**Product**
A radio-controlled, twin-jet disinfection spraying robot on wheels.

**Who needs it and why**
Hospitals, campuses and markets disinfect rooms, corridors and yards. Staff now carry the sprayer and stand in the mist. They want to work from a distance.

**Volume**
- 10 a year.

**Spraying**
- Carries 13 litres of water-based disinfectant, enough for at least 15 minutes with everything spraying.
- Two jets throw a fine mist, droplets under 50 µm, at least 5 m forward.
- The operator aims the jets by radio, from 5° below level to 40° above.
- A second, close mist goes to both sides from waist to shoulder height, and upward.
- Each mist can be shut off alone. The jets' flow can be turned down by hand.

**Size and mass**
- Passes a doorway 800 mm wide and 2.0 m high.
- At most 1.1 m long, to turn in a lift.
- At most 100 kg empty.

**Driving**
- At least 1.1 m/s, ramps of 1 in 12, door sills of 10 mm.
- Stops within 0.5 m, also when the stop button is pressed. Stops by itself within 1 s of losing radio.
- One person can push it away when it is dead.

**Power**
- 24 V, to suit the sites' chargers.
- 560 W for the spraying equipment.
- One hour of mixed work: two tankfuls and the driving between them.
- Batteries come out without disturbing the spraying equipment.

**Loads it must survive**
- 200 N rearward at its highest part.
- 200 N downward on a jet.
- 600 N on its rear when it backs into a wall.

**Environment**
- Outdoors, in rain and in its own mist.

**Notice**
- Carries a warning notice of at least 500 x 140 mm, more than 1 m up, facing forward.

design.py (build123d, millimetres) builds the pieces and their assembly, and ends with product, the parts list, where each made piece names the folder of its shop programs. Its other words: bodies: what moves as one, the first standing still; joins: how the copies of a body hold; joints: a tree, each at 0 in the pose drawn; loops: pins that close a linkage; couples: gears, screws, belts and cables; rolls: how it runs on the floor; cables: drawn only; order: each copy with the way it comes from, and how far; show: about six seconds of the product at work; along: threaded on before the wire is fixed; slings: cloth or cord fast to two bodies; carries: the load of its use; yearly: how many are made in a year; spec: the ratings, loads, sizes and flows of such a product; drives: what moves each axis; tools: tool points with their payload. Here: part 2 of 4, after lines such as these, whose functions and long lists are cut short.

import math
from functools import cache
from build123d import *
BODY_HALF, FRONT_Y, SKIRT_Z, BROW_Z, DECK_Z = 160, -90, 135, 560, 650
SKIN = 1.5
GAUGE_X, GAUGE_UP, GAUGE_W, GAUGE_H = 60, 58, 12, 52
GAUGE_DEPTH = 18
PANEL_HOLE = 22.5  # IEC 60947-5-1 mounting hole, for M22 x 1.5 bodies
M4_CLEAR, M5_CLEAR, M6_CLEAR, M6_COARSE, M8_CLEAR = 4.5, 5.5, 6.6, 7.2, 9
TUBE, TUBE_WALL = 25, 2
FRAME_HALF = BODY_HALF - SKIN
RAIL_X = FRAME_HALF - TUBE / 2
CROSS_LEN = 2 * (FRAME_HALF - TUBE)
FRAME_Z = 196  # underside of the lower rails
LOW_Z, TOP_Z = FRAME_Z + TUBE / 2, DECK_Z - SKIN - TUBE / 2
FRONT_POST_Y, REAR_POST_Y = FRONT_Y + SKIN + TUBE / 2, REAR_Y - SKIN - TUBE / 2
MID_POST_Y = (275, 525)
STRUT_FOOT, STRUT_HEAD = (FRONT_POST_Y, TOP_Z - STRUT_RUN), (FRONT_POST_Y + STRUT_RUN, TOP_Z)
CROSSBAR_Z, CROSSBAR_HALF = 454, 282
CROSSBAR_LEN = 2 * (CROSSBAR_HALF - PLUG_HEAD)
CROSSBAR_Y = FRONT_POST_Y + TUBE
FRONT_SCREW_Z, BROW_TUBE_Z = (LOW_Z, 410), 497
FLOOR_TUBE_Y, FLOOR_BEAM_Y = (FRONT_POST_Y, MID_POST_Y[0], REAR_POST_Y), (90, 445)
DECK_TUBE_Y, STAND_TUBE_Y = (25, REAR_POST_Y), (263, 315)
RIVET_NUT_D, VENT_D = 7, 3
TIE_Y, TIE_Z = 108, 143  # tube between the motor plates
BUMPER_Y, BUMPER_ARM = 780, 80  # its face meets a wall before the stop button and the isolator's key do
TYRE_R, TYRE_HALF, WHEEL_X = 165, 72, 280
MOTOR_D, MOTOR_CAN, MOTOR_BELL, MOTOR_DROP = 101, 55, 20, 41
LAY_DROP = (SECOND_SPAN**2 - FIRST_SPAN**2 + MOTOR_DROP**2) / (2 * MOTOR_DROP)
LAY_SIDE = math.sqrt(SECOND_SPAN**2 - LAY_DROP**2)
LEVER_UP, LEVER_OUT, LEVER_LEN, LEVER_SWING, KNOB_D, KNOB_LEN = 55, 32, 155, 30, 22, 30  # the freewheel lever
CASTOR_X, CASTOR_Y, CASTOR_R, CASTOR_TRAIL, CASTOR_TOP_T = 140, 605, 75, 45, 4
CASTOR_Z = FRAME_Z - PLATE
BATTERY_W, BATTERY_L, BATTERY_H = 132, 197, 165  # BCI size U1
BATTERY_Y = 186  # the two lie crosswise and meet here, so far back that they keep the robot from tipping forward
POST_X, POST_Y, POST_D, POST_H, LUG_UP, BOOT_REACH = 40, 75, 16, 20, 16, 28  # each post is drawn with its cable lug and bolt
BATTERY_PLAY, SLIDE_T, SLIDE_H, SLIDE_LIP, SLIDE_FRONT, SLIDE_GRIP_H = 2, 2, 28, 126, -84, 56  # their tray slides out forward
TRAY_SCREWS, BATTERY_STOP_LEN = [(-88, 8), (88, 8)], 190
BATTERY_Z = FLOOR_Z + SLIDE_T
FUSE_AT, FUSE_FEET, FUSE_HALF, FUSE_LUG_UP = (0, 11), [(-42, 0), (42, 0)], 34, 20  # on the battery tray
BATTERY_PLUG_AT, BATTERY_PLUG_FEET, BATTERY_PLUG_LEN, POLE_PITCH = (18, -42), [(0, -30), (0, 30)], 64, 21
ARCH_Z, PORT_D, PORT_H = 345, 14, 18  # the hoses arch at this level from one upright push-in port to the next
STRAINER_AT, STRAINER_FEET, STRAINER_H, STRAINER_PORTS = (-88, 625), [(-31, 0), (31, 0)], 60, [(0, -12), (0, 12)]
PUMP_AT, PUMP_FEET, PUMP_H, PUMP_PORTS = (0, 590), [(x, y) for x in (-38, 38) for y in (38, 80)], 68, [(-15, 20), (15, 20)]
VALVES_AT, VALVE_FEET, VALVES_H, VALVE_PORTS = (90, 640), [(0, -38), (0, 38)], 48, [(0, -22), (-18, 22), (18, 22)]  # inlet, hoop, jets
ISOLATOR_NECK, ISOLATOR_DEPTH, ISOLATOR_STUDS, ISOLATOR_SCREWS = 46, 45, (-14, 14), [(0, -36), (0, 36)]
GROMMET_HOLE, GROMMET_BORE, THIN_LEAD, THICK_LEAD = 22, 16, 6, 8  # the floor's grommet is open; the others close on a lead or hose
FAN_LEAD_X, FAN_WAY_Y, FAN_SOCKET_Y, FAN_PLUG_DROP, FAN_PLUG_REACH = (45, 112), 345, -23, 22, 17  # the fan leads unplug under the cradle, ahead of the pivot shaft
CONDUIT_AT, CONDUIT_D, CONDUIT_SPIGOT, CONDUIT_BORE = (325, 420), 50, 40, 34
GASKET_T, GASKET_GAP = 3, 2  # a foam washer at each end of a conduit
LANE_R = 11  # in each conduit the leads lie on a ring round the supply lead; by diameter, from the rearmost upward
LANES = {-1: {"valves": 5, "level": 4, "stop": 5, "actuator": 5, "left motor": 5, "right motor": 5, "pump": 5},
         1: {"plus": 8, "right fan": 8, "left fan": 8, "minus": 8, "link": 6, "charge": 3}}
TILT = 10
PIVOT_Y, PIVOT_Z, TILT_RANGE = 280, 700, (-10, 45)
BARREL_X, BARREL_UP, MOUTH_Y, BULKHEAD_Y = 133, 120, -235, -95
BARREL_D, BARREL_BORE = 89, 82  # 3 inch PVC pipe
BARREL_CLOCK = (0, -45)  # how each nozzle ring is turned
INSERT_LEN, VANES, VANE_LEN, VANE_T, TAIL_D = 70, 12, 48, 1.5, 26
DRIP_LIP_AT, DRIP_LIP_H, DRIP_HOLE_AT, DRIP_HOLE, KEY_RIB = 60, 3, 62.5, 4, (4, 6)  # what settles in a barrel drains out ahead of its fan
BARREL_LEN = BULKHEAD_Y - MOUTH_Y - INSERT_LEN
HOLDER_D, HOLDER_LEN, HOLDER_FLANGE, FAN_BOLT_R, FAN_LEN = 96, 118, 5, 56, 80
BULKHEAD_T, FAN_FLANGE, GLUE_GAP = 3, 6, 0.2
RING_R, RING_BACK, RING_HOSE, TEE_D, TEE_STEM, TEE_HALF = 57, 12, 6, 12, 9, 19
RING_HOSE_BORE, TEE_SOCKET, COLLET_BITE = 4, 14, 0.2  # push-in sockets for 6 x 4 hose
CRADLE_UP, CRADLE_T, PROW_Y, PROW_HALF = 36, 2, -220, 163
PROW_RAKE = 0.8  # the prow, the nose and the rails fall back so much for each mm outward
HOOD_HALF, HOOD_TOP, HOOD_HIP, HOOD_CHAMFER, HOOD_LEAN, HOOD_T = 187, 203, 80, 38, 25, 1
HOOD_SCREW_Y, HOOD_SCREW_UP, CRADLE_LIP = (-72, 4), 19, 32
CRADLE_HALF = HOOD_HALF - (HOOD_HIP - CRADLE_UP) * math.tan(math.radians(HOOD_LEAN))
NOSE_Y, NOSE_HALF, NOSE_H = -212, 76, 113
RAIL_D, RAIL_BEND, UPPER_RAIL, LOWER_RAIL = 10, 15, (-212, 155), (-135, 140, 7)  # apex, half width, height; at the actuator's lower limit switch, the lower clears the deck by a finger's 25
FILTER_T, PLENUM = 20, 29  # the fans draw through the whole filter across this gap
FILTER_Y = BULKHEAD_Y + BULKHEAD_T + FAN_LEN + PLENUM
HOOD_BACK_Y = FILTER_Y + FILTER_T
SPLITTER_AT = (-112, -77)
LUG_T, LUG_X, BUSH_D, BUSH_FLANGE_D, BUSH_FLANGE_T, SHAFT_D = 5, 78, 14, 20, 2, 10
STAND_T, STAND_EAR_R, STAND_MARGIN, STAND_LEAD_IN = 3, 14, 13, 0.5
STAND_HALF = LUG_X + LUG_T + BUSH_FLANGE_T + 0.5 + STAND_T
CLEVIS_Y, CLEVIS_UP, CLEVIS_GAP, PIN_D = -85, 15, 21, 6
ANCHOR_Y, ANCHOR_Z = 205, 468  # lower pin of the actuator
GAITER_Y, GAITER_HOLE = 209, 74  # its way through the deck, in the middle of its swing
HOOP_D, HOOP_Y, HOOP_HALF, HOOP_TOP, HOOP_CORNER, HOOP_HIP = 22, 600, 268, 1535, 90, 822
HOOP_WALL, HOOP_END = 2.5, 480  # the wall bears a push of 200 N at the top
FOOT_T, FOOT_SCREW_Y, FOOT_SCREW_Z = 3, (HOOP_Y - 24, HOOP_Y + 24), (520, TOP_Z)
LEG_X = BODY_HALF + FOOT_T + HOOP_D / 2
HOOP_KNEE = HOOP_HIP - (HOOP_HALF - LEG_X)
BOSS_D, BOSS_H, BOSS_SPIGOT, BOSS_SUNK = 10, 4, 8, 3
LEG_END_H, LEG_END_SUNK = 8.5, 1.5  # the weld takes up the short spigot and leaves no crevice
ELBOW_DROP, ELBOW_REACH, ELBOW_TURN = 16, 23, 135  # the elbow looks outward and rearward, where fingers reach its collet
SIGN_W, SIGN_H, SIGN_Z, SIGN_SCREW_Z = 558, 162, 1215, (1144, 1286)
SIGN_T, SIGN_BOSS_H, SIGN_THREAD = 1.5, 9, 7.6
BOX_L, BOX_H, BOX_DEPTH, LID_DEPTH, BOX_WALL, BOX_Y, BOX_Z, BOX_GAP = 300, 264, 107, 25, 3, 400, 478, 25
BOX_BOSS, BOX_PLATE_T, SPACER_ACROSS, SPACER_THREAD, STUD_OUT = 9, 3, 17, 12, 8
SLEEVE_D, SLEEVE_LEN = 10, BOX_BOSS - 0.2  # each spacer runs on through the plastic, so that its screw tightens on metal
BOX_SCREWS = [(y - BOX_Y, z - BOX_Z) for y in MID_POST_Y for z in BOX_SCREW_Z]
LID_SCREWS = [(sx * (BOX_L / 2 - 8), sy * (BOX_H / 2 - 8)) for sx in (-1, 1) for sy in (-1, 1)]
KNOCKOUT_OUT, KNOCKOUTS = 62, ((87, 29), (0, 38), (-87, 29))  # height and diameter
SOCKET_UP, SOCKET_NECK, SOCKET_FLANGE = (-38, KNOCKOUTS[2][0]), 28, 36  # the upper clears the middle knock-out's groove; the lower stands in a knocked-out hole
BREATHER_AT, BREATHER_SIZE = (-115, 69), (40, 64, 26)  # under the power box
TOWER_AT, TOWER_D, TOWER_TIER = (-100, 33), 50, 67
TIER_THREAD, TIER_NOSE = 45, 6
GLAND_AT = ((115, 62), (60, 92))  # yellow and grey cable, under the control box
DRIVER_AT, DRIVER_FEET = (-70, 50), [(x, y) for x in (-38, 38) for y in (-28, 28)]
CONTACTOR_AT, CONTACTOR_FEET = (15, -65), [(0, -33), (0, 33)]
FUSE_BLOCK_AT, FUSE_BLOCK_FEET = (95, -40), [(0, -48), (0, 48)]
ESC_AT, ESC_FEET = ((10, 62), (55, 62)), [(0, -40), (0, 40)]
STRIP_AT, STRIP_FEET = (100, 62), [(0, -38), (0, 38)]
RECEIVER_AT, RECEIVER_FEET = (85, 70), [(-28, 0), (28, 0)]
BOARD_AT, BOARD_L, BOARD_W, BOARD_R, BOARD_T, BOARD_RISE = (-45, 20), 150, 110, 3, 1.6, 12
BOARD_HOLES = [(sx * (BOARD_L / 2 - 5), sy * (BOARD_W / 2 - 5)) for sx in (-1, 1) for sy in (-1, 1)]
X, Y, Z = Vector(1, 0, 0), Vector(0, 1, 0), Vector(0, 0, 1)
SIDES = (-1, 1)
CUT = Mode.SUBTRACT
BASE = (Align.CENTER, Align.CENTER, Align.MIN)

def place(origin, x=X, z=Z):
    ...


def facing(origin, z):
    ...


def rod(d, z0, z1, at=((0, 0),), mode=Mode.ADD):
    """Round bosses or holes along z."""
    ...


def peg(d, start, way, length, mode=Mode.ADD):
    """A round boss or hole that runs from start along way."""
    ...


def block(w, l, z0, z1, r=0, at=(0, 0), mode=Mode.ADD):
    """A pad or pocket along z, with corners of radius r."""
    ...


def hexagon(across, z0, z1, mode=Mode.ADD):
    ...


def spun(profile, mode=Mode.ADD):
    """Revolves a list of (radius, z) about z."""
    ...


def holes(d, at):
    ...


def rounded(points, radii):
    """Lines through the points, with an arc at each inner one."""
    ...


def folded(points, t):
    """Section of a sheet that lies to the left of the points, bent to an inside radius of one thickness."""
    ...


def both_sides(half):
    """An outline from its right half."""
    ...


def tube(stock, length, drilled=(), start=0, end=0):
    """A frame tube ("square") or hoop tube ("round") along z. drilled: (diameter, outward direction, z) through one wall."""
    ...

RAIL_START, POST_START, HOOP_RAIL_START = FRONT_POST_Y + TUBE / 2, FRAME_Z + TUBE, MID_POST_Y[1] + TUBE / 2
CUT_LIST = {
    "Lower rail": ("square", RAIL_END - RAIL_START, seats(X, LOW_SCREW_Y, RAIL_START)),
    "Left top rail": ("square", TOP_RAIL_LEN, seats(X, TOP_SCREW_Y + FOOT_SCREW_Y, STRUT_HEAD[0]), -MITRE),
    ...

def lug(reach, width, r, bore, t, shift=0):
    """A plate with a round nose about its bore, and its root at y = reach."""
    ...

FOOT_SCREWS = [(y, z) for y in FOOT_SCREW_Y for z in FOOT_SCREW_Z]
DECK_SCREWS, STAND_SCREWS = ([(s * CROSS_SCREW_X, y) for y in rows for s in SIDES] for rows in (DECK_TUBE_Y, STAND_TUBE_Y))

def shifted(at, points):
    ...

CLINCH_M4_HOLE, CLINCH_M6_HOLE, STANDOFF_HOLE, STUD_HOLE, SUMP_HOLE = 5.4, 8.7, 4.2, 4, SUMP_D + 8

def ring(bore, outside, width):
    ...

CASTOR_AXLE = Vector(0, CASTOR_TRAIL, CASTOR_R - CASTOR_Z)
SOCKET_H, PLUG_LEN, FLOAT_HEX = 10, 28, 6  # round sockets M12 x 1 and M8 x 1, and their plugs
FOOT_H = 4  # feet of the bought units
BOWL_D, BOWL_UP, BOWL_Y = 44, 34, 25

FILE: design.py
def push_in_ports(at, z):
    """Upright ports for 8 mm hose."""
    rod(PORT_D, z, z + PORT_H, at)
    rod(5, z - 10, z + PORT_H, at, CUT)


def make_strainer():
    """Its valve shuts the inlet as the bowl is screwed off."""
    with BuildPart() as part:
        block(74, 2 * BOWL_Y, 0, FOOT_H, 4)
        block(48, 2 * BOWL_Y, FOOT_H, STRAINER_H, 4)
        peg(BOWL_D - 6, (0, BOWL_Y, BOWL_UP), Y, 10)
        peg(24, (0, BOWL_Y, BOWL_UP), Y, 40)  # screen
        push_in_ports(STRAINER_PORTS, STRAINER_H)
        rod(M4_CLEAR, 0, FOOT_H, STRAINER_FEET, CUT)
    return part.part


def make_strainer_bowl():
    with BuildPart() as part:
        rod(BOWL_D, 0, 52)
        fillet(part.edges().group_by(Axis.Z)[-1], 8)
        rod(BOWL_D - 6, 0, 44, mode=CUT)
    return part.part


PUMP_SOCKET, VALVES_SOCKET = Vector(0, 75, 76), Vector(0, 0, 86)


def make_pump():
    """Diaphragm head in front; motor behind, with the terminal box on it."""
    with BuildPart() as part:
        block(90, 58, 0, FOOT_H, 6, (0, 59))
        block(36, 56, FOOT_H, 16, at=(0, 60))
        block(60, 40, 10, PUMP_H, 8, (0, 20))
        peg(56, (0, 40, 39), Y, 62)
        block(30, 26, 55, PUMP_SOCKET.Z, 3, (0, PUMP_SOCKET.Y))
        peg(12, PUMP_SOCKET, Z, SOCKET_H)
        push_in_ports(PUMP_PORTS, PUMP_H)
        rod(M4_CLEAR, 0, FOOT_H, PUMP_FEET, CUT)
    return part.part


def make_valve_block():
    """One inlet, two solenoid valves under one cover, two outlets."""
    with BuildPart() as part:
        block(70, 90, 0, FOOT_H, 4)
        block(70, 62, FOOT_H, VALVES_H, 2)
        block(64, 26, VALVES_H, VALVES_SOCKET.Z, 3)
        peg(12, VALVES_SOCKET, Z, SOCKET_H)
        push_in_ports(VALVE_PORTS, VALVES_H)
        rod(M4_CLEAR, 0, FOOT_H, VALVE_FEET, CUT)
    return part.part


def make_main_fuse():
    """Its cover shuts over fuse and lugs; a cable enters at each end."""
    with BuildPart() as part:
        add(module(2 * FUSE_HALF, 28, 34, FUSE_FEET))
        for s in SIDES:
            peg(10, (s * FUSE_HALF, 0, FUSE_LUG_UP), X * -s, 4, CUT)
    return part.part


POLE_UP = FOOT_H + POLE_PITCH / 2
POLES = [Vector(BATTERY_PLUG_LEN / 2, s * POLE_PITCH / 2, POLE_UP) for s in SIDES]  # plus and minus


def make_battery_socket():
    """The half that stays on the tray; its cables leave along x."""
    with BuildPart() as part:
        add(module(BATTERY_PLUG_LEN, 2 * POLE_PITCH + 5, FOOT_H + POLE_PITCH, BATTERY_PLUG_FEET))
        block(20, 2 * POLE_PITCH - 2, POLE_UP - 6, POLE_UP + 6, at=(10 - BATTERY_PLUG_LEN / 2, 0), mode=CUT)
    return part.part


def make_battery_plug():
    """Origin as for its socket."""
    with BuildPart() as part:
        block(BATTERY_PLUG_LEN - 12, 2 * POLE_PITCH + 5, FOOT_H, FOOT_H + POLE_PITCH, 2, (6 - BATTERY_PLUG_LEN, 0))
        block(18, 2 * POLE_PITCH - 2, POLE_UP - 6, POLE_UP + 6, at=(9 - BATTERY_PLUG_LEN / 2, 0))
    return part.part


def panel_unit(front, depth, neck=22):
    """A fitting for a panel's hole: its turned front, a neck with a 1.5 thread, and a body behind the panel."""
    r = neck / 2
    with BuildPart() as part:
        spun([(0, -depth), (r - 1, -depth), (r - 1, -12), (r, -12), (r, 0), *front])
    return part.part


def make_pilot_lamp():
    return panel_unit([(14, 0), (14, 4), (12, 9), (7, 12), (0, 13)], 40)


def make_stop_body():
    return panel_unit([(30, 0), (30, 1), (14, 1), (14, 14), (9.05, 14), (9.05, 5), (0, 5)], 28)


CONTACT_BLOCK_DEPTH = 62


def make_contact_block():
    """Its collar clips on the stop switch from behind. Origin as for the switch."""
    with BuildPart() as part:
        block(30, 42, -30, -14, 3)
        block(20, 36, -CONTACT_BLOCK_DEPTH, -30, 1)
        rod(20, -28, -14, mode=CUT)
    return part.part


def make_stop_button():
    with BuildPart() as part:
        spun([(0, 9), (9, 9), (9, 20), (20, 20), (20, 27), (14, 32), (0, 33)])
    return part.part


def make_isolator():
    """Fitted from behind, by two screws through its flange. Origin on the panel's outer face."""
    neck = ISOLATOR_NECK / 2
    with BuildPart() as part:
        spun([(0, -ISOLATOR_DEPTH), (28, -ISOLATOR_DEPTH), (28, -SKIN), (neck, -SKIN), (neck, 8), (12, 12), (12, 18), (5.05, 18), (5.05, 10), (7.2, 10), (7.2, 6), (0, 6)])
        with BuildSketch(Plane.XY.offset(-SKIN - FOOT_H)):
            SlotCenterPoint((0, 0), ISOLATOR_SCREWS[1], 18)
            holes(M5_CLEAR, ISOLATOR_SCREWS)
        extrude(amount=FOOT_H)
        rod(POST_D, -ISOLATOR_DEPTH - POST_H, -ISOLATOR_DEPTH, [(x, 0) for x in ISOLATOR_STUDS])  # M8 studs with their lugs and nuts
    return part.part


def make_isolator_key():
    with BuildPart() as part:
        block(10, 42, 18.1, 32, 4)
        spun([(0, 6.1), (7, 6.1), (7, 9.9), (5, 9.9), (5, 19), (0, 19)])
    return part.part


def make_charge_socket():
    return panel_unit([(16, 0), (16, 6), (14, 8), (0, 8)], 28)


def motor_socket(code):
    """A main key on top, and a second one code degrees from it."""
    with BuildPart() as part:
        add(panel_unit([(SOCKET_FLANGE / 2, 0), (SOCKET_FLANGE / 2, 3), (12, 3), (12, 12), (0, 12)], 18, SOCKET_NECK))
        with Locations(Pos(0, 0, 3), Pos(0, 0, 3) * Rot(0, 0, code)), Locations((0, 12)):
            Box(3, 3, 9, align=BASE)
    return part.part


def motor_plug(code):
    with BuildPart() as part:
        spun([(0, 4), (16, 4), (16, 16), (11, 18), (11, 32), (8, 36), (0, 36)])
        add(motor_socket(code), mode=CUT)
    return part.part


def make_fan_socket():
    return panel_unit([(14, 0), (14, 3), (8, 3), (8, 10), (0, 10)], 14)


def make_fan_plug():
    """An angled plug; its lead leaves along x."""
    with BuildPart() as part:
        spun([(0, 10), (8, 10), (8, 4), (10, 4), (10, 13), (8, 13), (8, FAN_PLUG_DROP + 8), (0, FAN_PLUG_DROP + 8)])
        peg(13, (0, 0, FAN_PLUG_DROP), X, FAN_PLUG_REACH)
    return part.part


def make_breather():
    """A membrane vent under a splash hood."""
    w, l, high = BREATHER_SIZE
    with BuildPart() as part:
        block(w, l, 0, high, 4)
        add(panel_unit([(0, 0)], 14))
        with Locations((0, 0, high - 8)), GridLocations(0, 10, 1, 5):
            Box(w - 10, 4, 8, align=BASE, mode=CUT)
    return part.part


def make_flow_valve():
    """A needle valve: it hangs under the deck, with its ports along y."""
    with BuildPart() as part:
        spun([(0, -34), (14, -34), (14, -SKIN), (11, -SKIN), (11, 6), (3, 6), (3, 14), (0, 14)])
        peg(14, (0, -26, -24), Y, 52)
        peg(4, (0, -26, -24), Y, 52, CUT)
    return part.part


def make_flow_knob():
    with BuildPart() as part:
        rod(21, 8, 18)
        chamfer(part.edges().group_by(Axis.Z)[-1], 1.5)
        with Locations((0, 0, 8)), PolarLocations(11, 12):
            Cylinder(1.5, 10, align=BASE, mode=CUT)
        rod(6.1, 8, 14, mode=CUT)
    return part.part


DRAIN_STEM = 18


def make_drain_valve():
    """A ball valve, drawn shut. Origin on its shoulder; the spout points along z, the stem along x."""
    with BuildPart() as part:
        hexagon(17, 0, 8)
        spun([(0, -8), (5, -8), (5, 8), (8.5, 8), (8.5, 28), (5, 30), (5, 40), (0, 40)])
        for d, start, length in ((12, 0, 12), (6, 12, 5), (8, 17, 3)):
            peg(d, (start, 0, DRAIN_STEM), X, length)
        rod(6, -8, DRAIN_STEM - 5, mode=CUT)
        rod(6, DRAIN_STEM + 5, 40, mode=CUT)
    return part.part


def make_drain_handle():
    """Origin on the valve's axis; z runs along the stem."""
    with BuildPart() as part:
        block(30, 12, 12.1, 23, 5)
        spun([(0, 12.1), (3.05, 12.1), (3.05, 16.9), (4.2, 16.9), (4.2, 20.1), (0, 20.1)], CUT)
    return part.part


def make_gauge():
    with BuildPart() as part:
        block(GAUGE_W + 4, GAUGE_H + 4, 0, 2, 2)
        block(GAUGE_W - 0.2, GAUGE_H - 0.2, -GAUGE_DEPTH, 0, 1)
        rod(8, -GAUGE_DEPTH - SOCKET_H, -GAUGE_DEPTH)
        with BuildSketch(Plane.YZ):  # snap catches
            Polygon(*both_sides([(GAUGE_H / 2 + 0.5, -SKIN - 0.1), (GAUGE_H / 2 - 0.5, -8)]), align=None)
        extrude(amount=3, both=True)
        with Locations((0, 0, 2)), GridLocations(0, 9, 1, 5):
            Box(7, 6, 1, mode=CUT)
    return part.part


def grommet(t, bore, hole=GROMMET_HOLE):
    """Origin on one face of the sheet, which lies below it."""
    r, groove, lip = bore / 2, hole / 2, hole / 2 + 2.5
    with BuildPart() as part:
        spun([(r, 2.5), (lip - 1, 2.5), (lip, 0), (groove, 0), (groove, -t), (groove + 1, -t), (groove - 1, -t - 3), (r, -t - 3)])
    return part.part


def make_rod_gaiter():
    """A conical bellows: its rim snaps into the deck, its collar grips the actuator's tube and moves with it. Origin on the deck."""
    rim, collar, wall, top = GAITER_HOLE / 2, ACTUATOR_TUBE_D / 2 - 0.8, 3.5, 21
    folds = [(33, 11), (29, 7), (25, 16), (21, 12), (17, top)]
    outside, inside = [(rim, 2.5), *folds], [(rim - 2, 2.5), *[(r, z - wall) for r, z in folds]]
    aside = ANCHOR_Y + (DECK_Z + top - wall / 2 - ANCHOR_Z) * STROKE_WAY.Y / STROKE_WAY.Z - GAITER_Y
    with BuildPart() as part:
        spun([(0, -4.5), (rim - 1, -4.5), (rim + 1, -SKIN), (rim, -SKIN), (rim, 0), (rim + 3, 0), (rim + 2, 2.5), (0, 2.5)])
        for skin, mode in ((outside, Mode.ADD), (inside, CUT)):
            for k, (r, z) in enumerate(skin):
                with BuildSketch(Plane.XY.offset(z)), Locations((0, aside * k / len(folds))):
                    Circle(r)
            loft(ruled=True, mode=mode)
        rod(2 * (rim - 2), -4.5, 2.5, mode=CUT)
        rod(2 * collar, top - wall, top, [(0, aside)], CUT)
    return part.part


# ======================================================================== Head

def on_lip(up):
    """A point on the outside of the cradle's right lip."""
    return CRADLE_HALF + up * math.sin(math.radians(HOOD_LEAN)), CRADLE_UP + up * math.cos(math.radians(HOOD_LEAN))


LIP_OUT = Vector(math.cos(math.radians(HOOD_LEAN)), 0, -math.sin(math.radians(HOOD_LEAN)))
HOOD_SCREWS = [(Vector(s * on_lip(HOOD_SCREW_UP)[0], y, on_lip(HOOD_SCREW_UP)[1]), Vector(s * LIP_OUT.X, 0, LIP_OUT.Z)) for s in SIDES for y in HOOD_SCREW_Y]
HOOD_SHOULDERS = [(HOOD_HALF, HOOD_HIP), (HOOD_HALF, HOOD_TOP - HOOD_CHAMFER), (HOOD_HALF - HOOD_CHAMFER, HOOD_TOP)]
CRADLE_TOP = CRADLE_UP + CRADLE_T
FAN_BOLTS = [(p.position.X, p.position.Y) for p in PolarLocations(FAN_BOLT_R, 4, 45)]


def make_cradle():
    """The head's base: a V-shaped prow, and a lip on each side for the hood."""
    with BuildPart() as part:
        with BuildSketch(Plane.XZ.offset(-HOOD_BACK_Y)):
            add(folded(both_sides([on_lip(CRADLE_LIP), on_lip(0)])[::-1], CRADLE_T))
        extrude(amount=HOOD_BACK_Y - BULKHEAD_Y - 7)
        with BuildSketch(Plane.XY.offset(CRADLE_UP)) as prow:
            Polygon(*both_sides([(0, PROW_Y), (PROW_HALF, PROW_Y + PROW_RAKE * PROW_HALF), (PROW_HALF, 0)]), align=None)
            fillet(prow.vertices().sort_by(Axis.Y)[0], 6)
        extrude(amount=CRADLE_T)
        rod(PANEL_HOLE, CRADLE_UP, CRADLE_TOP, [(x, FAN_SOCKET_Y) for x in FAN_LEAD_X], CUT)
        rod(CLINCH_M4_HOLE, CRADLE_UP, CRADLE_TOP, [SPLITTER_AT], CUT)
        for at, out in HOOD_SCREWS:
            peg(CLINCH_M4_HOLE, at + out, -out, CRADLE_T + 2, CUT)
    return part.part


def hood_section(foot, play):
    """The inside of the hood, from foot (mm up the cradle's lip), less play all round."""
    with BuildSketch() as section:
        Polygon(*both_sides([on_lip(foot), *HOOD_SHOULDERS]), align=None)
        if play:
            offset(amount=-play, kind=Kind.INTERSECTION)
        fillet(section.vertices(), 2)
    return section.sketch


def make_bulkhead():
    with BuildPart() as part:
        with BuildSketch():
            add(hood_section(0, 0.5))
            with Locations((0, CRADLE_TOP - 10)):
                Rectangle(3 * HOOD_HALF, 20, mode=CUT)
            for s in SIDES:
                holes(BARREL_BORE, [(s * BARREL_X, BARREL_UP)])
                holes(M4_CLEAR, shifted((s * BARREL_X, BARREL_UP), FAN_BOLTS))
        extrude(amount=BULKHEAD_T)
    return part.part


def make_head_web():
    """Drawn in the head's y and z. It carries the nose's wall on to the pivot lug, and its rear edge carries the filter's screen."""
    front, back, top = BULKHEAD_Y + BULKHEAD_T, FILTER_Y - HOOD_T, CRADLE_TOP + NOSE_H
    with BuildPart() as part:
        with BuildSketch() as outline:
            Polygon((front, CRADLE_TOP), (-18, CRADLE_TOP), (-18, 72), (back, 90), (back, top), (front, top), align=None)  # the step passes a fan's lead
            fillet(outline.vertices().group_by(Axis.X)[-1], 5)
        extrude(amount=CRADLE_T)
    return part.part


def make_hood():
    with BuildPart() as part:
        with BuildSketch(Plane.XZ.offset(-HOOD_BACK_Y - HOOD_T)):
            add(folded(both_sides([on_lip(4), *HOOD_SHOULDERS])[::-1], HOOD_T))
        extrude(amount=HOOD_BACK_Y + HOOD_T - BULKHEAD_Y)
        for at, out in HOOD_SCREWS:
            peg(M4_CLEAR + 0.5, at - out, out, HOOD_T + 2, CUT)
    return part.part


def make_intake_grille():
    with BuildPart() as part:
        with BuildSketch():
            add(hood_section(0, 0.1))
            with Locations((0, BARREL_UP)), GridLocations(114, 12, 3, 9):
                SlotOverall(104, 7, mode=CUT)
        extrude(amount=HOOD_T)
    return part.part


def filter_outline():
    """The room between cradle and hood, from wall to wall."""
    lip = [(x - CRADLE_T * LIP_OUT.X, z - CRADLE_T * LIP_OUT.Z) for x, z in (on_lip(6), on_lip(CRADLE_LIP))]
    return both_sides([(CRADLE_HALF - 4, CRADLE_TOP), *lip, *HOOD_SHOULDERS])


def make_air_filter():
    with BuildPart() as part:
        with BuildSketch():
            Polygon(*filter_outline(), align=None)
        extrude(amount=FILTER_T)
    return part.part


def make_filter_screen():
    """It bears the whole filter on its suction side, and its plain rim seals the foam's edge. It stands on the cradle"""
    with BuildPart() as part:
        with BuildSketch():
            Polygon(*filter_outline(), align=None)
            offset(amount=-0.8, kind=Kind.INTERSECTION)
            with Locations((0, CRADLE_TOP + 1)):
                Rectangle(2 * CRADLE_HALF - 20, 2)
            for x, length in ((0, 2 * NOSE_HALF - 16), (-126, 84), (126, 84)):
                with Locations((x, BARREL_UP)), GridLocations(0, 12, 1, 11):
                    SlotOverall(length, 8, mode=CUT)
        extrude(amount=HOOD_T)
    return part.part


NOSE_HALF_LINE = [(0, NOSE_Y), (NOSE_HALF, NOSE_Y + PROW_RAKE * NOSE_HALF), (NOSE_HALF, BULKHEAD_Y)]


def make_nose():
    with BuildPart() as part:
        with BuildSketch():
            add(folded([(-x, y) for x, y in NOSE_HALF_LINE[:0:-1]] + NOSE_HALF_LINE, HOOD_T))
        extrude(amount=NOSE_H)
    return part.part


def make_nose_cap():
    with BuildPart() as part:
        with BuildSketch() as outline:
            Polygon(*both_sides(NOSE_HALF_LINE), align=None)
            fillet(outline.vertices().sort_by(Axis.Y)[:3], 2 * HOOD_T)
        extrude(amount=HOOD_T)
    return part.part


def vee(apex, half, up):
    return [(-half, apex + PROW_RAKE * half, up), (0, apex, up), (half, apex + PROW_RAKE * half, up)]


UPPER_RAIL_PATH = vee(*UPPER_RAIL, CRADLE_UP - RAIL_D / 2)
LOWER_RAIL_PATH = [(*vee(*LOWER_RAIL)[0][:2], CRADLE_UP), *vee(*LOWER_RAIL), (*vee(*LOWER_RAIL)[2][:2], CRADLE_UP)]


def bent_rod(path):
    with BuildPart() as part:
        with BuildSketch(Plane(path[0], z_dir=Vector(path[1]) - Vector(path[0]))):
            Circle(RAIL_D / 2)
        sweep(path=Wire(rounded(path, [RAIL_BEND] * (len(path) - 2))))
    return part.part


def make_prow_rail():
    return bent_rod(UPPER_RAIL_PATH)


def make_guard_rail():
    return bent_rod(LOWER_RAIL_PATH)


def make_pivot_lug():
    return lug(CRADLE_UP, 50, 15, BUSH_D, LUG_T, -17)


def make_clevis_lug():
    return lug(CRADLE_UP - CLEVIS_UP, 30, 9, PIN_D, LUG_T)


# The bore closes by half of its play as the bush is pressed in; the flange is shut in between lug and stand.
BUSH_BORE, BUSH_SEAT, BUSH_LEN = SHAFT_D + 0.2, BUSH_D + 0.09, BUSH_FLANGE_T + LUG_T + 1


def make_pivot_bush():
    bore, seat, flange = BUSH_BORE / 2, BUSH_SEAT / 2, BUSH_FLANGE_D / 2
    with BuildPart() as part:
        spun([(bore, 0), (flange, 0), (flange, BUSH_FLANGE_T), (seat, BUSH_FLANGE_T), (seat, BUSH_LEN - 1), (seat - 0.5, BUSH_LEN), (bore + 0.4, BUSH_LEN), (bore, BUSH_LEN - 0.4)])
    return part.part


SHAFT_R, SHAFT_END, SHAFT_GROOVE = SHAFT_D / 2 - 0.02, STAND_HALF + 5, (STAND_HALF + 0.5, 1.05, 8)  # start, width, diameter for DIN 6799 8
PIN_R, PIN_HEAD, PIN_GRIP = PIN_D / 2 - 0.02, (10, 2.5), CLEVIS_GAP + 2 * LUG_T
PIN_END, PIN_GROOVE = PIN_GRIP + 4.5, (PIN_GRIP + 0.7, 0.75, 5)  # for DIN 6799 5


def grooved_end(r, groove, end):
    start, width, d = groove
    return [(r, start), (d / 2, start), (d / 2, start + width), (r, start + width), (r, end - 0.6), (r - 0.6, end), (0, end)]


def make_pivot_shaft():
    half = grooved_end(SHAFT_R, SHAFT_GROOVE, SHAFT_END)
    with BuildPart() as part:
        spun([(r, -z) for r, z in reversed(half)] + half)
    return part.part


def make_clevis_pin():
    d, t = PIN_HEAD
    with BuildPart() as part:
        spun([(0, -t), (d / 2, -t), (d / 2, 0), (PIN_R, 0), *grooved_end(PIN_R, PIN_GROOVE, PIN_END)])
    return part.part


def make_head_stand():
    """Origin on the deck, under the tilt axis."""
    high, front, back = PIVOT_Z - DECK_Z, STAND_TUBE_Y[0] - STAND_MARGIN - PIVOT_Y, STAND_TUBE_Y[1] + STAND_MARGIN - PIVOT_Y
    with BuildPart() as part:
        with BuildSketch(Plane.XZ.offset(-back)):
            add(folded([(-STAND_HALF, 2 * high), (-STAND_HALF, 0), (STAND_HALF, 0), (STAND_HALF, 2 * high)], STAND_T))
        extrude(amount=back - front)
        with BuildSketch(Plane.YZ) as ear:
            Polygon((front, 0), (back, 0), (back, 20), (STAND_EAR_R, high + STAND_EAR_R), (-STAND_EAR_R, high + STAND_EAR_R), (front, 20), align=None)
            fillet(ear.vertices().group_by(Axis.Y)[-1], STAND_EAR_R)
            holes(SHAFT_D, [(0, high)])
        extrude(amount=STAND_HALF, both=True, mode=Mode.INTERSECT)
        with Locations(*[facing((s * STAND_HALF, 0, high), X * s) for s in SIDES]):
            CounterSinkHole(SHAFT_D / 2, SHAFT_D / 2 + STAND_LEAD_IN, STAND_T, 90)
        rod(M5_CLEAR + 0.5, 0, STAND_T, shifted((0, -PIVOT_Y), STAND_SCREWS), CUT)
    return part.part


ACTUATOR_TUBE, ACTUATOR_TUBE_D, ACTUATOR_ROD, ACTUATOR_SOCKET = 208, 30, 20, Vector(39, 19, 70)


def make_actuator_case():
    """Origin in the lower eye, z along the rod, the pin along x."""
    with BuildPart() as part:
        peg(20, (-10, 0, 0), X, 20)
        block(20, 20, 0, 16)
        block(78, 40, 16, 44, 19, (20, 0))
        rod(ACTUATOR_TUBE_D, 44, ACTUATOR_TUBE)
        rod(38, 44, 116, [(ACTUATOR_SOCKET.X, 0)])
        peg(12, ACTUATOR_SOCKET - Y * 5, Y, SOCKET_H + 5)
        rod(ACTUATOR_ROD + 0.1, 44, ACTUATOR_TUBE, mode=CUT)
        rod(10, 44, ACTUATOR_TUBE - 4)  # lead screw
        peg(PIN_D, (-10, 0, 0), X, 20, CUT)
    return part.part


def make_actuator_rod():
    """Origin in the upper eye."""
    with BuildPart() as part:
        rod(ACTUATOR_ROD, -158, 9)
        chamfer(part.edges().group_by(Axis.Z)[-1], 2)
        rod(10.1, -158, -20, mode=CUT)
        peg(PIN_D, (-10, 0, 0), X, 20, CUT)
    return part.part


def bolt_ears(z0, z1):
    with BuildSketch(Plane.XY.offset(z0)) as flange:
        Circle(HOLDER_D / 2 + 3)
        with PolarLocations(FAN_BOLT_R - 5, 4, 45):
            SlotCenterToCenter(10, 14)
    extrude(flange.sketch, z1 - z0)


def make_barrel_holder():
    """Origin on the bulkhead's front face, z forward."""
    bore = BARREL_D / 2 + GLUE_GAP
    with BuildPart() as part:
        rod(HOLDER_D, 0, HOLDER_LEN)
        chamfer(part.edges().group_by(Axis.Z)[-1], 1)
        bolt_ears(0, HOLDER_FLANGE)
        spun([(0, 0), (bore, 0), (bore, HOLDER_LEN - 1), (bore + 1, HOLDER_LEN), (0, HOLDER_LEN)], CUT)
        block(KEY_RIB[0], 4, 0, KEY_RIB[1], at=(0, bore - 1))  # it turns the insert's drain to its own
        peg(DRIP_HOLE + 1, (0, 0, DRIP_HOLE_AT), -Y, HOLDER_D, CUT)
        rod(M4_CLEAR + 0.3, 0, HOLDER_FLANGE, FAN_BOLTS, CUT)
    return part.part


def make_vane_insert():
    """Curved vanes take the fan's swirl out of the air, and a slim tail closes the motor's wake, so that the nozzles spray into a full, straight stream.
    A lip stops what runs back along the barrel at a drain."""
    r, tail, pitch = BARREL_BORE / 2, TAIL_D / 2, 360 / VANES
    with BuildPart(mode=Mode.PRIVATE) as vane:
        for k in range(5):
            with BuildSketch(Plane.XY.offset(2 + VANE_LEN * k / 4).rotated((0, 0, -pitch * (1 - k / 4) ** 2))):
                Polygon((7, -VANE_T / 2), (r + 1, -VANE_T / 2), (r + 1, VANE_T / 2), (7, VANE_T / 2), align=None)
        loft()
    with BuildPart() as part:
        spun([(r, 0), (BARREL_D / 2, 0), (BARREL_D / 2, INSERT_LEN), (r, INSERT_LEN), (r, DRIP_LIP_AT), (r - DRIP_LIP_H, DRIP_LIP_AT), (r - DRIP_LIP_H, DRIP_LIP_AT - 1), (r, VANE_LEN + 3)])
        spun([(0, 1), (tail, 1), (9, VANE_LEN + 3), (1.5, INSERT_LEN), (0, INSERT_LEN)])
        with PolarLocations(0, VANES, pitch / 2):
            add(vane.part)
        spun([(0, 1), (tail - 2, 1), (6.5, VANE_LEN + 3), (0, INSERT_LEN - 5)], CUT)
        block(KEY_RIB[0] + 0.6, 8, 0, KEY_RIB[1] + 0.5, at=(0, r + 2), mode=CUT)
        peg(DRIP_HOLE, (0, 3 - r, DRIP_HOLE_AT), -Y, 10, CUT)
    return part.part


TEE_HOLE = TEE_STEM + 0.2  # room for the epoxy


def make_barrel():
    with BuildPart() as part:
        add(ring(BARREL_BORE, BARREL_D, BARREL_LEN))
        for way in (X, Y, -X, -Y):
            peg(TEE_HOLE, (0, 0, BARREL_LEN - RING_BACK), way, BARREL_D, CUT)
    return part.part


def nozzle_tee(fed):
    """Origin at the ring's centre. Its straight run lies along y, the nozzle's stem points inward, and a cross has its feed opposite."""
    centre, ports = Vector(RING_R, 0, 0), [Y, -Y, X][:3 if fed else 2]
    with BuildPart() as part:
        peg(TEE_STEM, centre, -X, RING_R - BARREL_BORE / 2)
        peg(TEE_STEM + 2, centre, -X, RING_R - BARREL_D / 2)
        peg(TEE_D, centre - Y * (TEE_HALF - 3), Y, 2 * TEE_HALF - 6)
        if fed:
            peg(TEE_D - 0.5, centre, X, TEE_HALF - 3)
        for port in ports:
            peg(TEE_D - 2, centre, port, TEE_HALF)  # release collar
        for port in ports:
            peg(RING_HOSE - COLLET_BITE, centre + port * TEE_HALF, -port, TEE_SOCKET, CUT)
        peg(RING_HOSE_BORE, centre - Y * TEE_HALF, Y, 2 * TEE_HALF, CUT)
        peg(3, centre + X * TEE_HALF * fed, -X, RING_R, CUT)
        peg(5, (BARREL_BORE / 2, 0, 0), X, 7, CUT)
    return part.part


def make_ring_hose():
    """Straight in each socket, with a quarter turn between."""
    seat = TEE_HALF - TEE_SOCKET
    with BuildPart() as part:
        with BuildSketch(Plane((RING_R, seat, 0), z_dir=Y)):
            Circle(RING_HOSE / 2)
            Circle(RING_HOSE_BORE / 2, mode=CUT)
        sweep(path=Wire(rounded([(RING_R, seat, 0), (RING_R, RING_R, 0), (seat, RING_R, 0)], [RING_R - TEE_HALF])))
    return part.part


def make_mist_nozzle():
    """A spring presses a ball on its seat until the pump's pressure lifts it; both stay undrawn"""
    with BuildPart() as part:
        hexagon(8, 0, 4)
        spun([(0, -5), (2.5, -5), (2.5, 4), (3.5, 4), (3.5, 10), (2, 12), (0, 12)])
        spun([(0, -5), (1.2, -5), (1.2, 10), (0.25, 11), (0.25, 12), (0, 12)], CUT)
    return part.part


SPLITTER_H, SPLITTER_DROP, SPLITTER_PORT, SPLITTER_PITCH = 22, 17, 18, 14


def make_hose_splitter():
    """A push-in Y under the cradle: the inlet looks rearward, both outlets forward."""
    with BuildPart() as part:
        block(26, 24, -SPLITTER_H, 0, 3)
        for x, way in ((0, Y), (-SPLITTER_PITCH / 2, -Y), (SPLITTER_PITCH / 2, -Y)):
            peg(9, (x, 0, -SPLITTER_DROP), way, SPLITTER_PORT)
        peg(3, (0, 6, -SPLITTER_DROP), Y, SPLITTER_PORT, CUT)
        peg(3, (-SPLITTER_PITCH / 2, 7, -SPLITTER_DROP), X, SPLITTER_PITCH, CUT)
        for s in SIDES:
            peg(3.4, (s * SPLITTER_PITCH / 2, 9, -SPLITTER_DROP), -Y, 2 * SPLITTER_PORT, CUT)
        rod(M4_CLEAR, -SPLITTER_H, 0, mode=CUT)
    return part.part

def make_fan_housing():
    """Duct with a bell mouth, three struts and the motor's stator. Origin on the flange, z forward."""
    r = BARREL_BORE / 2
    with BuildPart() as part:
        bolt_ears(-FAN_FLANGE, 0)
        rod(BARREL_BORE, -FAN_FLANGE, 0, mode=CUT)
        spun([(r, 0), (r + 2, 0), (r + 2, 10 - FAN_LEN), (r + 7, 2 - FAN_LEN), (r + 7, -FAN_LEN), (r + 4, -FAN_LEN), (r, 9 - FAN_LEN)])
        with Locations((0, 0, -38)), PolarLocations(29, 3, 30):
            Box(26, 2, 28, align=BASE)
        spun([(0, -1), (12, -1), (17, -8), (17, -46), (2.53, -46), (2.53, -42), (8.5, -42), (8.5, -10), (2.53, -10), (2.53, -4), (0, -4)])
        block(50, 18, -56, -40, at=(0, -r - 9.5))  # terminal box
        rod(M4_CLEAR, -FAN_FLANGE, 0, FAN_BOLTS, CUT)
    return part.part


def make_fan_rotor():
    """Magnet rotor, shaft and a seven-blade impeller."""
    with BuildPart() as part:
        spun([(0, -4.5), (2.5, -4.5), (2.5, -10.1), (4, -10.1), (8, -11), (8, -41), (4, -41.9), (2.5, -41.9), (2.5, -47), (17, -47), (17, -64), (11, -72), (0, -76)])
        with Locations((0, 0, -56)), PolarLocations(27.5, 7):
            Box(24, 1.6, 18, rotation=(50, 0, 0))
    return part.part


# ======================================================================== Hoop

def make_hoop_top():
    return tube(*CUT_LIST["Hoop top"])


def make_hoop_shoulder():
    return tube(*CUT_LIST["Hoop shoulder"])


def make_hoop_side():
    return tube(*CUT_LIST["Hoop side"])


def make_hoop_knee():
    return tube(*CUT_LIST["Hoop knee"])


def make_hoop_leg():
    return tube(*CUT_LIST["Hoop leg"])


def shouldered_plug(d, high, spigot, sunk, thread):
    """Origin on the shoulder; tapped right through after welding."""
    with BuildPart() as part:
        spun([(thread / 2, high), (d / 2, high), (d / 2, 0), (spigot / 2, 0), (spigot / 2, 0.4 - sunk), (spigot / 2 - 0.4, -sunk), (thread / 2, -sunk)])
    return part.part


NOZZLE_BOSS = (BOSS_D, BOSS_H, BOSS_SPIGOT - 0.15, BOSS_SUNK, 5)
LEG_END = (HOOP_D, LEG_END_H, HOOP_D - 2 * HOOP_WALL - 0.4, LEG_END_SUNK, 10)


def make_nozzle_boss():
    return shouldered_plug(*NOZZLE_BOSS)


def make_leg_end():
    return shouldered_plug(*LEG_END)


def make_hoop_foot():
    middle = sum(FOOT_SCREW_Z) / 2
    with BuildPart() as part:
        with BuildSketch():
            with Locations((0, middle)):
                RectangleRounded(FOOT_SCREW_Y[1] - FOOT_SCREW_Y[0] + 20, FOOT_SCREW_Z[1] - FOOT_SCREW_Z[0] + 22, 6)
            holes(M5_CLEAR + 0.5, shifted((-HOOP_Y, 0), FOOT_SCREWS))
        extrude(amount=FOOT_T)
    return part.part


def make_hoop_elbow():
    """Its body swivels on the screwed stem."""
    with BuildPart() as part:
        rod(10, -8, 0)
        hexagon(14, 0, 5)
        rod(PORT_D, 5, ELBOW_DROP + 8)
        peg(PORT_D - 0.5, (0, 0, ELBOW_DROP), X, ELBOW_REACH)
        rod(4, -8, ELBOW_DROP + 3, mode=CUT)
        peg(5, (0, 0, ELBOW_DROP), X, ELBOW_REACH, CUT)
        peg(THICK_LEAD, (ELBOW_REACH, 0, ELBOW_DROP), -X, 18, CUT)
    return part.part


def make_sign():
    with BuildPart() as part:
        with BuildSketch():
            RectangleRounded(SIGN_W, SIGN_H, 2)
            holes(M4_CLEAR + 1, [(s * HOOP_HALF, z - SIGN_Z) for s in SIDES for z in SIGN_SCREW_Z])
        extrude(amount=SIGN_T)
    return part.part


def make_sign_boss():
    """Welded on the front of the tube, whose wall stays whole, and then tapped M4."""
    with BuildPart() as part:
        add(ring(3.3, BOSS_D, SIGN_BOSS_H))
        rod(4, SIGN_BOSS_H - SIGN_THREAD, SIGN_BOSS_H, mode=CUT)
    return part.part


# ======================================================================== Side boxes

def conduit_in_box(side):
    return side * (CONDUIT_AT[0] - BOX_Y), CONDUIT_AT[1] - BOX_Z


def box_shell(depth):
    block(BOX_L, BOX_H, 0, depth, 5)
    block(BOX_L - 2 * BOX_WALL, BOX_H - 2 * BOX_WALL, BOX_WALL, depth, 2, mode=CUT)
    rod(11, BOX_WALL, depth, LID_SCREWS)


def junction_box(side):
    """A stock box with three knock-outs in each end, drilled for its fittings."""
    with BuildPart() as part:
        box_shell(BOX_DEPTH)
        rod(16, BOX_WALL, BOX_BOSS, BOX_SCREWS)
        rod(SLEEVE_D + 0.5, 0, BOX_BOSS, BOX_SCREWS, CUT)
        rod(4, BOX_DEPTH - 12, BOX_DEPTH, LID_SCREWS, CUT)
        rod(CONDUIT_SPIGOT + 0.5, 0, BOX_WALL, [conduit_in_box(side)], CUT)
        for end in SIDES:
            for up, d in KNOCKOUTS:
                with Locations(facing((end * (BOX_L / 2 - 1.5), up, KNOCKOUT_OUT), X * end)):
                    add(ring(d - 5, d, 1.5), mode=CUT)
        if side > 0:
            for up, d in zip(SOCKET_UP, (SOCKET_NECK + 0.5, KNOCKOUTS[2][1])):
                peg(d, (-BOX_L / 2, up, KNOCKOUT_OUT), X, BOX_WALL, CUT)
            peg(PANEL_HOLE, (BREATHER_AT[0], -BOX_H / 2, BREATHER_AT[1]), Y, BOX_WALL, CUT)
            peg(PANEL_HOLE, (TOWER_AT[0], BOX_H / 2, TOWER_AT[1]), -Y, BOX_WALL, CUT)
        else:
            for along, out in GLAND_AT:
                peg(16.5, (along, -BOX_H / 2, out), Y, BOX_WALL, CUT)
    return part.part


def make_box_lid():
    """Origin on its outer face, z inward."""
    with BuildPart() as part:
        box_shell(LID_DEPTH)
        chamfer(part.faces().sort_by(Axis.Z)[0].edges(), 1.5)
        rod(M4_CLEAR, 0, LID_DEPTH, LID_SCREWS, CUT)
        rod(8.6, 0, 3, LID_SCREWS, CUT)
    return part.part


POWER_SCREWS = (shifted(DRIVER_AT, DRIVER_FEET) + shifted(CONTACTOR_AT, CONTACTOR_FEET) + shifted(FUSE_BLOCK_AT, FUSE_BLOCK_FEET)
                + [p for at in ESC_AT for p in shifted(at, ESC_FEET)] + shifted(STRIP_AT, STRIP_FEET))
RECEIVER_SCREWS, STANDOFFS = shifted(RECEIVER_AT, RECEIVER_FEET), shifted(BOARD_AT, BOARD_HOLES)


def box_plate(side, nuts, standoffs=()):
    with BuildPart() as part:
        with BuildSketch():
            RectangleRounded(BOX_L - 30, BOX_H - 30, 5)
            holes(M5_CLEAR + 0.5, BOX_SCREWS)
            holes(CONDUIT_D, [conduit_in_box(side)])
            holes(CLINCH_M4_HOLE, nuts)
            if standoffs:
                holes(STANDOFF_HOLE, standoffs)
        extrude(amount=BOX_PLATE_T)
    return part.part


def make_power_plate():
    return box_plate(1, POWER_SCREWS)


def make_control_plate():
    return box_plate(-1, RECEIVER_SCREWS, STANDOFFS)


SPACER_LEN = BOX_GAP + SLEEVE_LEN


def make_spacer():
    """A hexagon pillar, tapped M5 from both ends. It is screwed fast on its stud before the box is hung on its sleeve."""
    sleeve = SLEEVE_D / 2
    with BuildPart() as part:
        hexagon(SPACER_ACROSS, 0, BOX_GAP)
        spun([(0, BOX_GAP), (sleeve, BOX_GAP), (sleeve, SPACER_LEN - 0.5), (sleeve - 0.5, SPACER_LEN), (0, SPACER_LEN)])
        rod(4.2, 0, SPACER_LEN, mode=CUT)
        for start in (0, SPACER_LEN - SPACER_THREAD):
            rod(5, start, start + SPACER_THREAD, mode=CUT)
    return part.part


CONDUIT_NOSE = 4


def make_conduit():
    """It spans the gap between body and box, with a spigot in each."""
    bore, spigot, r, end = CONDUIT_BORE / 2, CONDUIT_SPIGOT / 2, CONDUIT_D / 2, BOX_GAP + CONDUIT_NOSE
    with BuildPart() as part:
        spun([(bore + 1, -CONDUIT_NOSE), (spigot, -CONDUIT_NOSE), (spigot, GASKET_GAP), (r, GASKET_GAP), (r, BOX_GAP - GASKET_GAP), (spigot, BOX_GAP - GASKET_GAP),
              (spigot, end), (bore + 1, end), (bore, end - 1), (bore, 1 - CONDUIT_NOSE)])
    return part.part


def lane_offset(side, name):
    """Rearward and up from the conduit's axis."""
    turn = math.tau * list(LANES[side]).index(name) / len(LANES[side])
    return LANE_R * math.cos(turn), LANE_R * math.sin(turn)


def conduit_seal(side):
    """Compound that is poured round the leads once they are drawn in. Origin as for the conduit, x as for its box."""
    with BuildPart() as part:
        add(ring(5, CONDUIT_BORE - 0.04, BOX_GAP))
        for name, d in LANES[side].items():
            back, up = lane_offset(side, name)
            rod(d, 0, BOX_GAP, [(side * back, up)], CUT)
    return part.part


def make_control_board():
    with BuildPart() as part:
        block(BOARD_L, BOARD_W, 0, BOARD_T, BOARD_R)
        rod(3.2, 0, BOARD_T, BOARD_HOLES, CUT)
    return part.part


def module(w, l, high, feet):
    """A potted or cased unit on a foot plate."""
    with BuildPart() as part:
        block(max(w, *(2 * x + 12 for x, _ in feet)), max(l, *(2 * y + 12 for _, y in feet)), 0, FOOT_H, 3)
        block(w, l, FOOT_H, high, 2)
        rod(M4_CLEAR, 0, FOOT_H, feet, CUT)
    return part.part


DRIVER_H, CONTACTOR_H, FUSE_BLOCK_H, ESC_H, STRIP_H, RECEIVER_H = 28, 62, 32, 16, 20, 15


def make_motor_driver():
    with BuildPart() as part:
        add(module(64, 68, DRIVER_H - 12, DRIVER_FEET))
        for s in SIDES:
            block(12, 56, DRIVER_H - 12, DRIVER_H, at=(s * 24, 0))  # screw terminals
        with Locations((0, 0, DRIVER_H - 12)), GridLocations(6, 0, 5, 1):
            Box(2, 60, 10, align=BASE)  # cooling fins
    return part.part


def make_contactor():
    with BuildPart() as part:
        add(module(30, 40, 10, CONTACTOR_FEET))
        rod(52, FOOT_H, CONTACTOR_H - 12)
        rod(12, CONTACTOR_H - 12, CONTACTOR_H, [(-13, 0), (13, 0)])
    return part.part


def make_fuse_block():
    with BuildPart() as part:
        add(module(46, 82, FUSE_BLOCK_H - 8, FUSE_BLOCK_FEET))
        rod(12, FUSE_BLOCK_H - 8, FUSE_BLOCK_H, [(0, -32), (0, 32)])
        with Locations((0, 0, FUSE_BLOCK_H - 8)), GridLocations(22, 14, 2, 3):
            Box(18, 6, 8, align=BASE)  # blade fuses
    return part.part


def make_tower_base():
    return panel_unit([(TOWER_D / 2, 0), (TOWER_D / 2, TOWER_TIER), (TIER_THREAD / 2, TOWER_TIER), (TIER_THREAD / 2, 4), (0, 4)], 14)


def make_tower_lens():
    with BuildPart() as part:
        rod(TOWER_D, 0, TOWER_TIER)
        chamfer(part.edges().filter_by(GeomType.CIRCLE), 0.8)
        rod(TIER_THREAD, 2, TOWER_TIER, mode=CUT)
        rod(TIER_THREAD, -TIER_NOSE, 0)
        rod(16, 2, TOWER_TIER - 15)  # LED column
    return part.part


def make_tower_cap():
    with BuildPart() as part:
        rod(TOWER_D, 0, 12)
        fillet(part.edges().group_by(Axis.Z)[-1], 5)
        rod(TIER_THREAD, -TIER_NOSE, 0)
    return part.part


def make_gland():
    with BuildPart() as part:
        rod(16, -8, 0)
        hexagon(19, 0, 3.5)
        spun([(0, 3.5), (7.6, 3.5), (7.6, 5.5), (10.6, 5.5), (10.6, 19), (7.6, 25), (0, 25)])
        rod(8.2, -8, 25, mode=CUT)
    return part.part


# ======================================================================== Fasteners

HEX_ACROSS = {6: 10, 8: 13}


@cache
def screw(kind, d, length):
    with BuildPart() as part:
        spun([(0, -length), (0.38 * d, -length), (d / 2, 0.12 * d - length), (d / 2, 0), (0, 0)])
        if kind == "button":  # ISO 7380
            spun([(0, 0), (0.95 * d, 0), (0.95 * d, 0.08 * d), (0.8 * d, 0.3 * d), (0.4 * d, 0.55 * d), (0, 0.55 * d)])
            hexagon(0.6 * d, 0.15 * d, d, CUT)
        elif kind == "pan":  # ISO 7045
            spun([(0, 0), (0.95 * d, 0), (0.95 * d, 0.4 * d), (0.55 * d, 0.78 * d), (0, 0.78 * d)])
            block(0.9 * d, 0.2 * d, 0.35 * d, d, mode=CUT)
            block(0.2 * d, 0.9 * d, 0.35 * d, d, mode=CUT)
        elif kind == "cap":  # ISO 4762
            rod({4: 7, 5: 8.5, 6: 10}[d], 0, d)
            hexagon(0.8 * d, 0.45 * d, d, CUT)
        elif kind == "set":  # ISO 4026
            hexagon(0.5 * d, -0.6 * d, 0, CUT)
        elif kind == "hex":  # ISO 4017
            hexagon(HEX_ACROSS[d], 0, 0.66 * d)
    return part.part


def nut(d, across, high, collar=0):
    with BuildPart() as part:
        hexagon(across, 0, high)
        if collar:
            rod(0.9 * across, high, high + collar)
        rod(d, 0, high + collar, mode=CUT)
    return part.part


def make_dome_nut():
    with BuildPart() as part:
        hexagon(10, 0, 4.8)
        rod(9.5, 4.8, 12)
        fillet(part.edges().group_by(Axis.Z)[-1], 4.5)
        rod(6, 0, 7.2, mode=CUT)
    return part.part


def make_stud():
    with BuildPart() as part:
        spun([(0, 0), (2, 0), (2, 11.5), (1.55, 12), (0, 12)])
    return part.part


def clinch_nut(d, shank, body, high):
    with BuildPart() as part:
        spun([(d / 2, -0.9), (shank / 2, -0.9), (shank / 2, 0), (body / 2, 0), (body / 2, high), (d / 2, high)])
    return part.part


def make_rivet_nut():
    """Small-head type, flush with the tube."""
    with BuildPart() as part:
        spun([(2.5, -12), (RIVET_NUT_D / 2 - 0.4, -12), (RIVET_NUT_D / 2, -11), (RIVET_NUT_D / 2, 0), (2.5, 0)])
    return part.part


def e_clip(groove, outside, t):
    with BuildPart() as part:
        add(ring(groove, outside, t))
        block(outside, 0.85 * groove, 0, t, at=(outside / 2, 0), mode=CUT)
    return part.part


# ======================================================================== Where the copies stand

def point(frame, *p):
    return (frame * Pos(*p)).position


def way(frame, direction=Z):
    return point(frame, direction) - frame.position


def flat_on(frame, points, z, up=1):
    return [frame * place((x, y, z), z=Z * up) for x, y in points]


def on_side(side, points, out=0):
    return [facing((side * (BODY_HALF + out), y, z), X * side) for y, z in points]


def across(y, z, drilled, length=CROSS_LEN):
    return place((-length / 2, y, z), drilled, X)


def hoop_run(a, b):
    return [place((s * a[0], HOOP_Y, a[1]), Y * -s, (s * (b[0] - a[0]), 0, b[1] - a[1])) for s in SIDES]


HERE = Location()
TUBES = {
    "Lower rail": [place((s * RAIL_X, RAIL_START, LOW_Z), X * s, Y) for s in SIDES],
    "Left top rail": [place((-RAIL_X, *STRUT_HEAD), -X, Y)],
    "Right top rail": [place((RAIL_X, *STRUT_HEAD), -X, Y)],
    "Front post": [place((s * RAIL_X, FRONT_POST_Y, FRAME_Z)) for s in SIDES],
    "Strut": [place((-RAIL_X, *STRUT_FOOT), -X, Y + Z), place((RAIL_X, *STRUT_HEAD), X, -Y - Z)],
    "Mid post": [place((s * RAIL_X, y, POST_START), X * s) for s in SIDES for y in MID_POST_Y],
    "Rear post": [place((s * RAIL_X, REAR_POST_Y, FRAME_Z)) for s in SIDES],
    "Hoop rail": [place((s * RAIL_X, HOOP_RAIL_START, FOOT_SCREW_Z[0]), X * s, Y) for s in SIDES],
    "Cross tube": [across(y, TOP_Z, Z) for y in DECK_TUBE_Y + STAND_TUBE_Y] + [across(FRONT_POST_Y, BROW_TUBE_Z, -Y)],
    "Floor tube": [across(y, LOW_Z, Z) for y in FLOOR_TUBE_Y],
    "Beam": [across(y, LOW_Z, -Z) for y in FLOOR_BEAM_Y] + [across(MID_POST_Y[0], ANCHOR_Z, -Z)],
    "Motor tie": [across(TIE_Y, TIE_Z, -Z, CUT_LIST["Motor tie"][1])],
    "Crossbar": [across(CROSSBAR_Y, CROSSBAR_Z, Z, CROSSBAR_LEN)],
    "Bumper": [across(BUMPER_Y - TUBE / 2, FRAME_Z - TUBE / 2, Z, 2 * FRAME_HALF)],
    "Bumper arm": [place((s * RAIL_X, BUMPER_Y - TUBE - BUMPER_ARM, FRAME_Z - TUBE / 2), X, Y) for s in SIDES],
    "Battery stop": [across(BATTERY_Y - BATTERY_W - BATTERY_PLAY - TUBE / 2, BATTERY_Z + TUBE / 2, Z, BATTERY_STOP_LEN)],
    "Hoop top": [place((HOOP_CORNER - HOOP_HALF, HOOP_Y, HOOP_TOP), Y, X)],
    "Hoop shoulder": hoop_run((HOOP_HALF, HOOP_TOP - HOOP_CORNER), (HOOP_HALF - HOOP_CORNER, HOOP_TOP)),
    "Hoop side": hoop_run((HOOP_HALF, HOOP_HIP), (HOOP_HALF, HOOP_TOP)),
    "Hoop knee": hoop_run((LEG_X, HOOP_KNEE), (HOOP_HALF, HOOP_HIP)),
    "Hoop leg": hoop_run((LEG_X, HOOP_END), (LEG_X, HOOP_KNEE)),
}


def in_tubes(d, out):
    """(tube copy, place) for each hole of that diameter, at that distance from the tube's axis."""
    return [(f"{name}-{k}", at * facing(side * out + Z * z, side)) for name, places in TUBES.items() for k, at in enumerate(places, 1)
            for size, side, z in CUT_LIST[name][2] if size == d]


RIVET_NUTS, BOSSES = in_tubes(RIVET_NUT_D, TUBE / 2), in_tubes(BOSS_SPIGOT, HOOP_D / 2)
GEARBOXES = [place((s * FRAME_HALF, 0, TYRE_R), Y * s, X * s) for s in SIDES]
MOTORS = [g * Pos(0, -MOTOR_DROP) for g in GEARBOXES]
LAYSHAFTS = [g * Pos(LAY_SIDE, -LAY_DROP) for g in GEARBOXES]
LEVERS = [g * place((0, LEVER_UP, 0), X * s) for g, s in zip(GEARBOXES, SIDES)]
WHEELS = [g * Pos(0, 0, WHEEL_X - FRAME_HALF) for g in GEARBOXES]
CASTORS = [place((s * CASTOR_X, CASTOR_Y, CASTOR_Z)) for s in SIDES]
CASTOR_WHEELS = [c * facing(CASTOR_AXLE, X) for c in CASTORS]
HEAD = Location((0, PIVOT_Y, PIVOT_Z), (-TILT, 0, 0))
FORWARD, HEAD_UP = way(HEAD, -Y), way(HEAD)
BARRELS = [HEAD * place((s * BARREL_X, BULKHEAD_Y, BARREL_UP), X, -Y) for s in SIDES]
RINGS = [b * Pos(0, 0, BULKHEAD_Y - MOUTH_Y - RING_BACK) * Rot(0, 0, clock - 90) for b, clock in zip(BARRELS, BARREL_CLOCK)]
TEES = [r * Rot(0, 0, turn) for r in RINGS for turn in (90, 180, 270)]
ANCHOR, CLEVIS = Vector(0, ANCHOR_Y, ANCHOR_Z), point(HEAD, 0, CLEVIS_Y, CLEVIS_UP)
STROKE_WAY = (CLEVIS - ANCHOR).normalized()
ACTUATOR_CASE = place(ANCHOR, X, STROKE_WAY)
PINS = [facing(p + X * PIN_GRIP / 2, -X) for p in (ANCHOR, CLEVIS)]
LUG_SIDES = (-CLEVIS_GAP / 2 - LUG_T, CLEVIS_GAP / 2)
LEFT_BOX, RIGHT_BOX = BOXES = [place((s * (BODY_HALF + BOX_GAP), BOX_Y, BOX_Z), Y * s, X * s) for s in SIDES]
PLATE_TOP, BOARD_TOP = BOX_BOSS + BOX_PLATE_T, BOX_BOSS + BOARD_RISE + BOARD_T
TOWER = RIGHT_BOX * facing((TOWER_AT[0], BOX_H / 2, TOWER_AT[1]), Y)
SOCKETS = [RIGHT_BOX * place((-BOX_L / 2, up, KNOCKOUT_OUT), Z, -X) for up in SOCKET_UP]
BREATHER = RIGHT_BOX * place((BREATHER_AT[0], -BOX_H / 2, BREATHER_AT[1]), X, -Y)
FAN_SOCKETS = [HEAD * place((x, FAN_SOCKET_Y, CRADLE_UP), Y, -Z) for x in FAN_LEAD_X]
GLANDS = [LEFT_BOX * facing((along, -BOX_H / 2, out), -Y) for along, out in GLAND_AT]
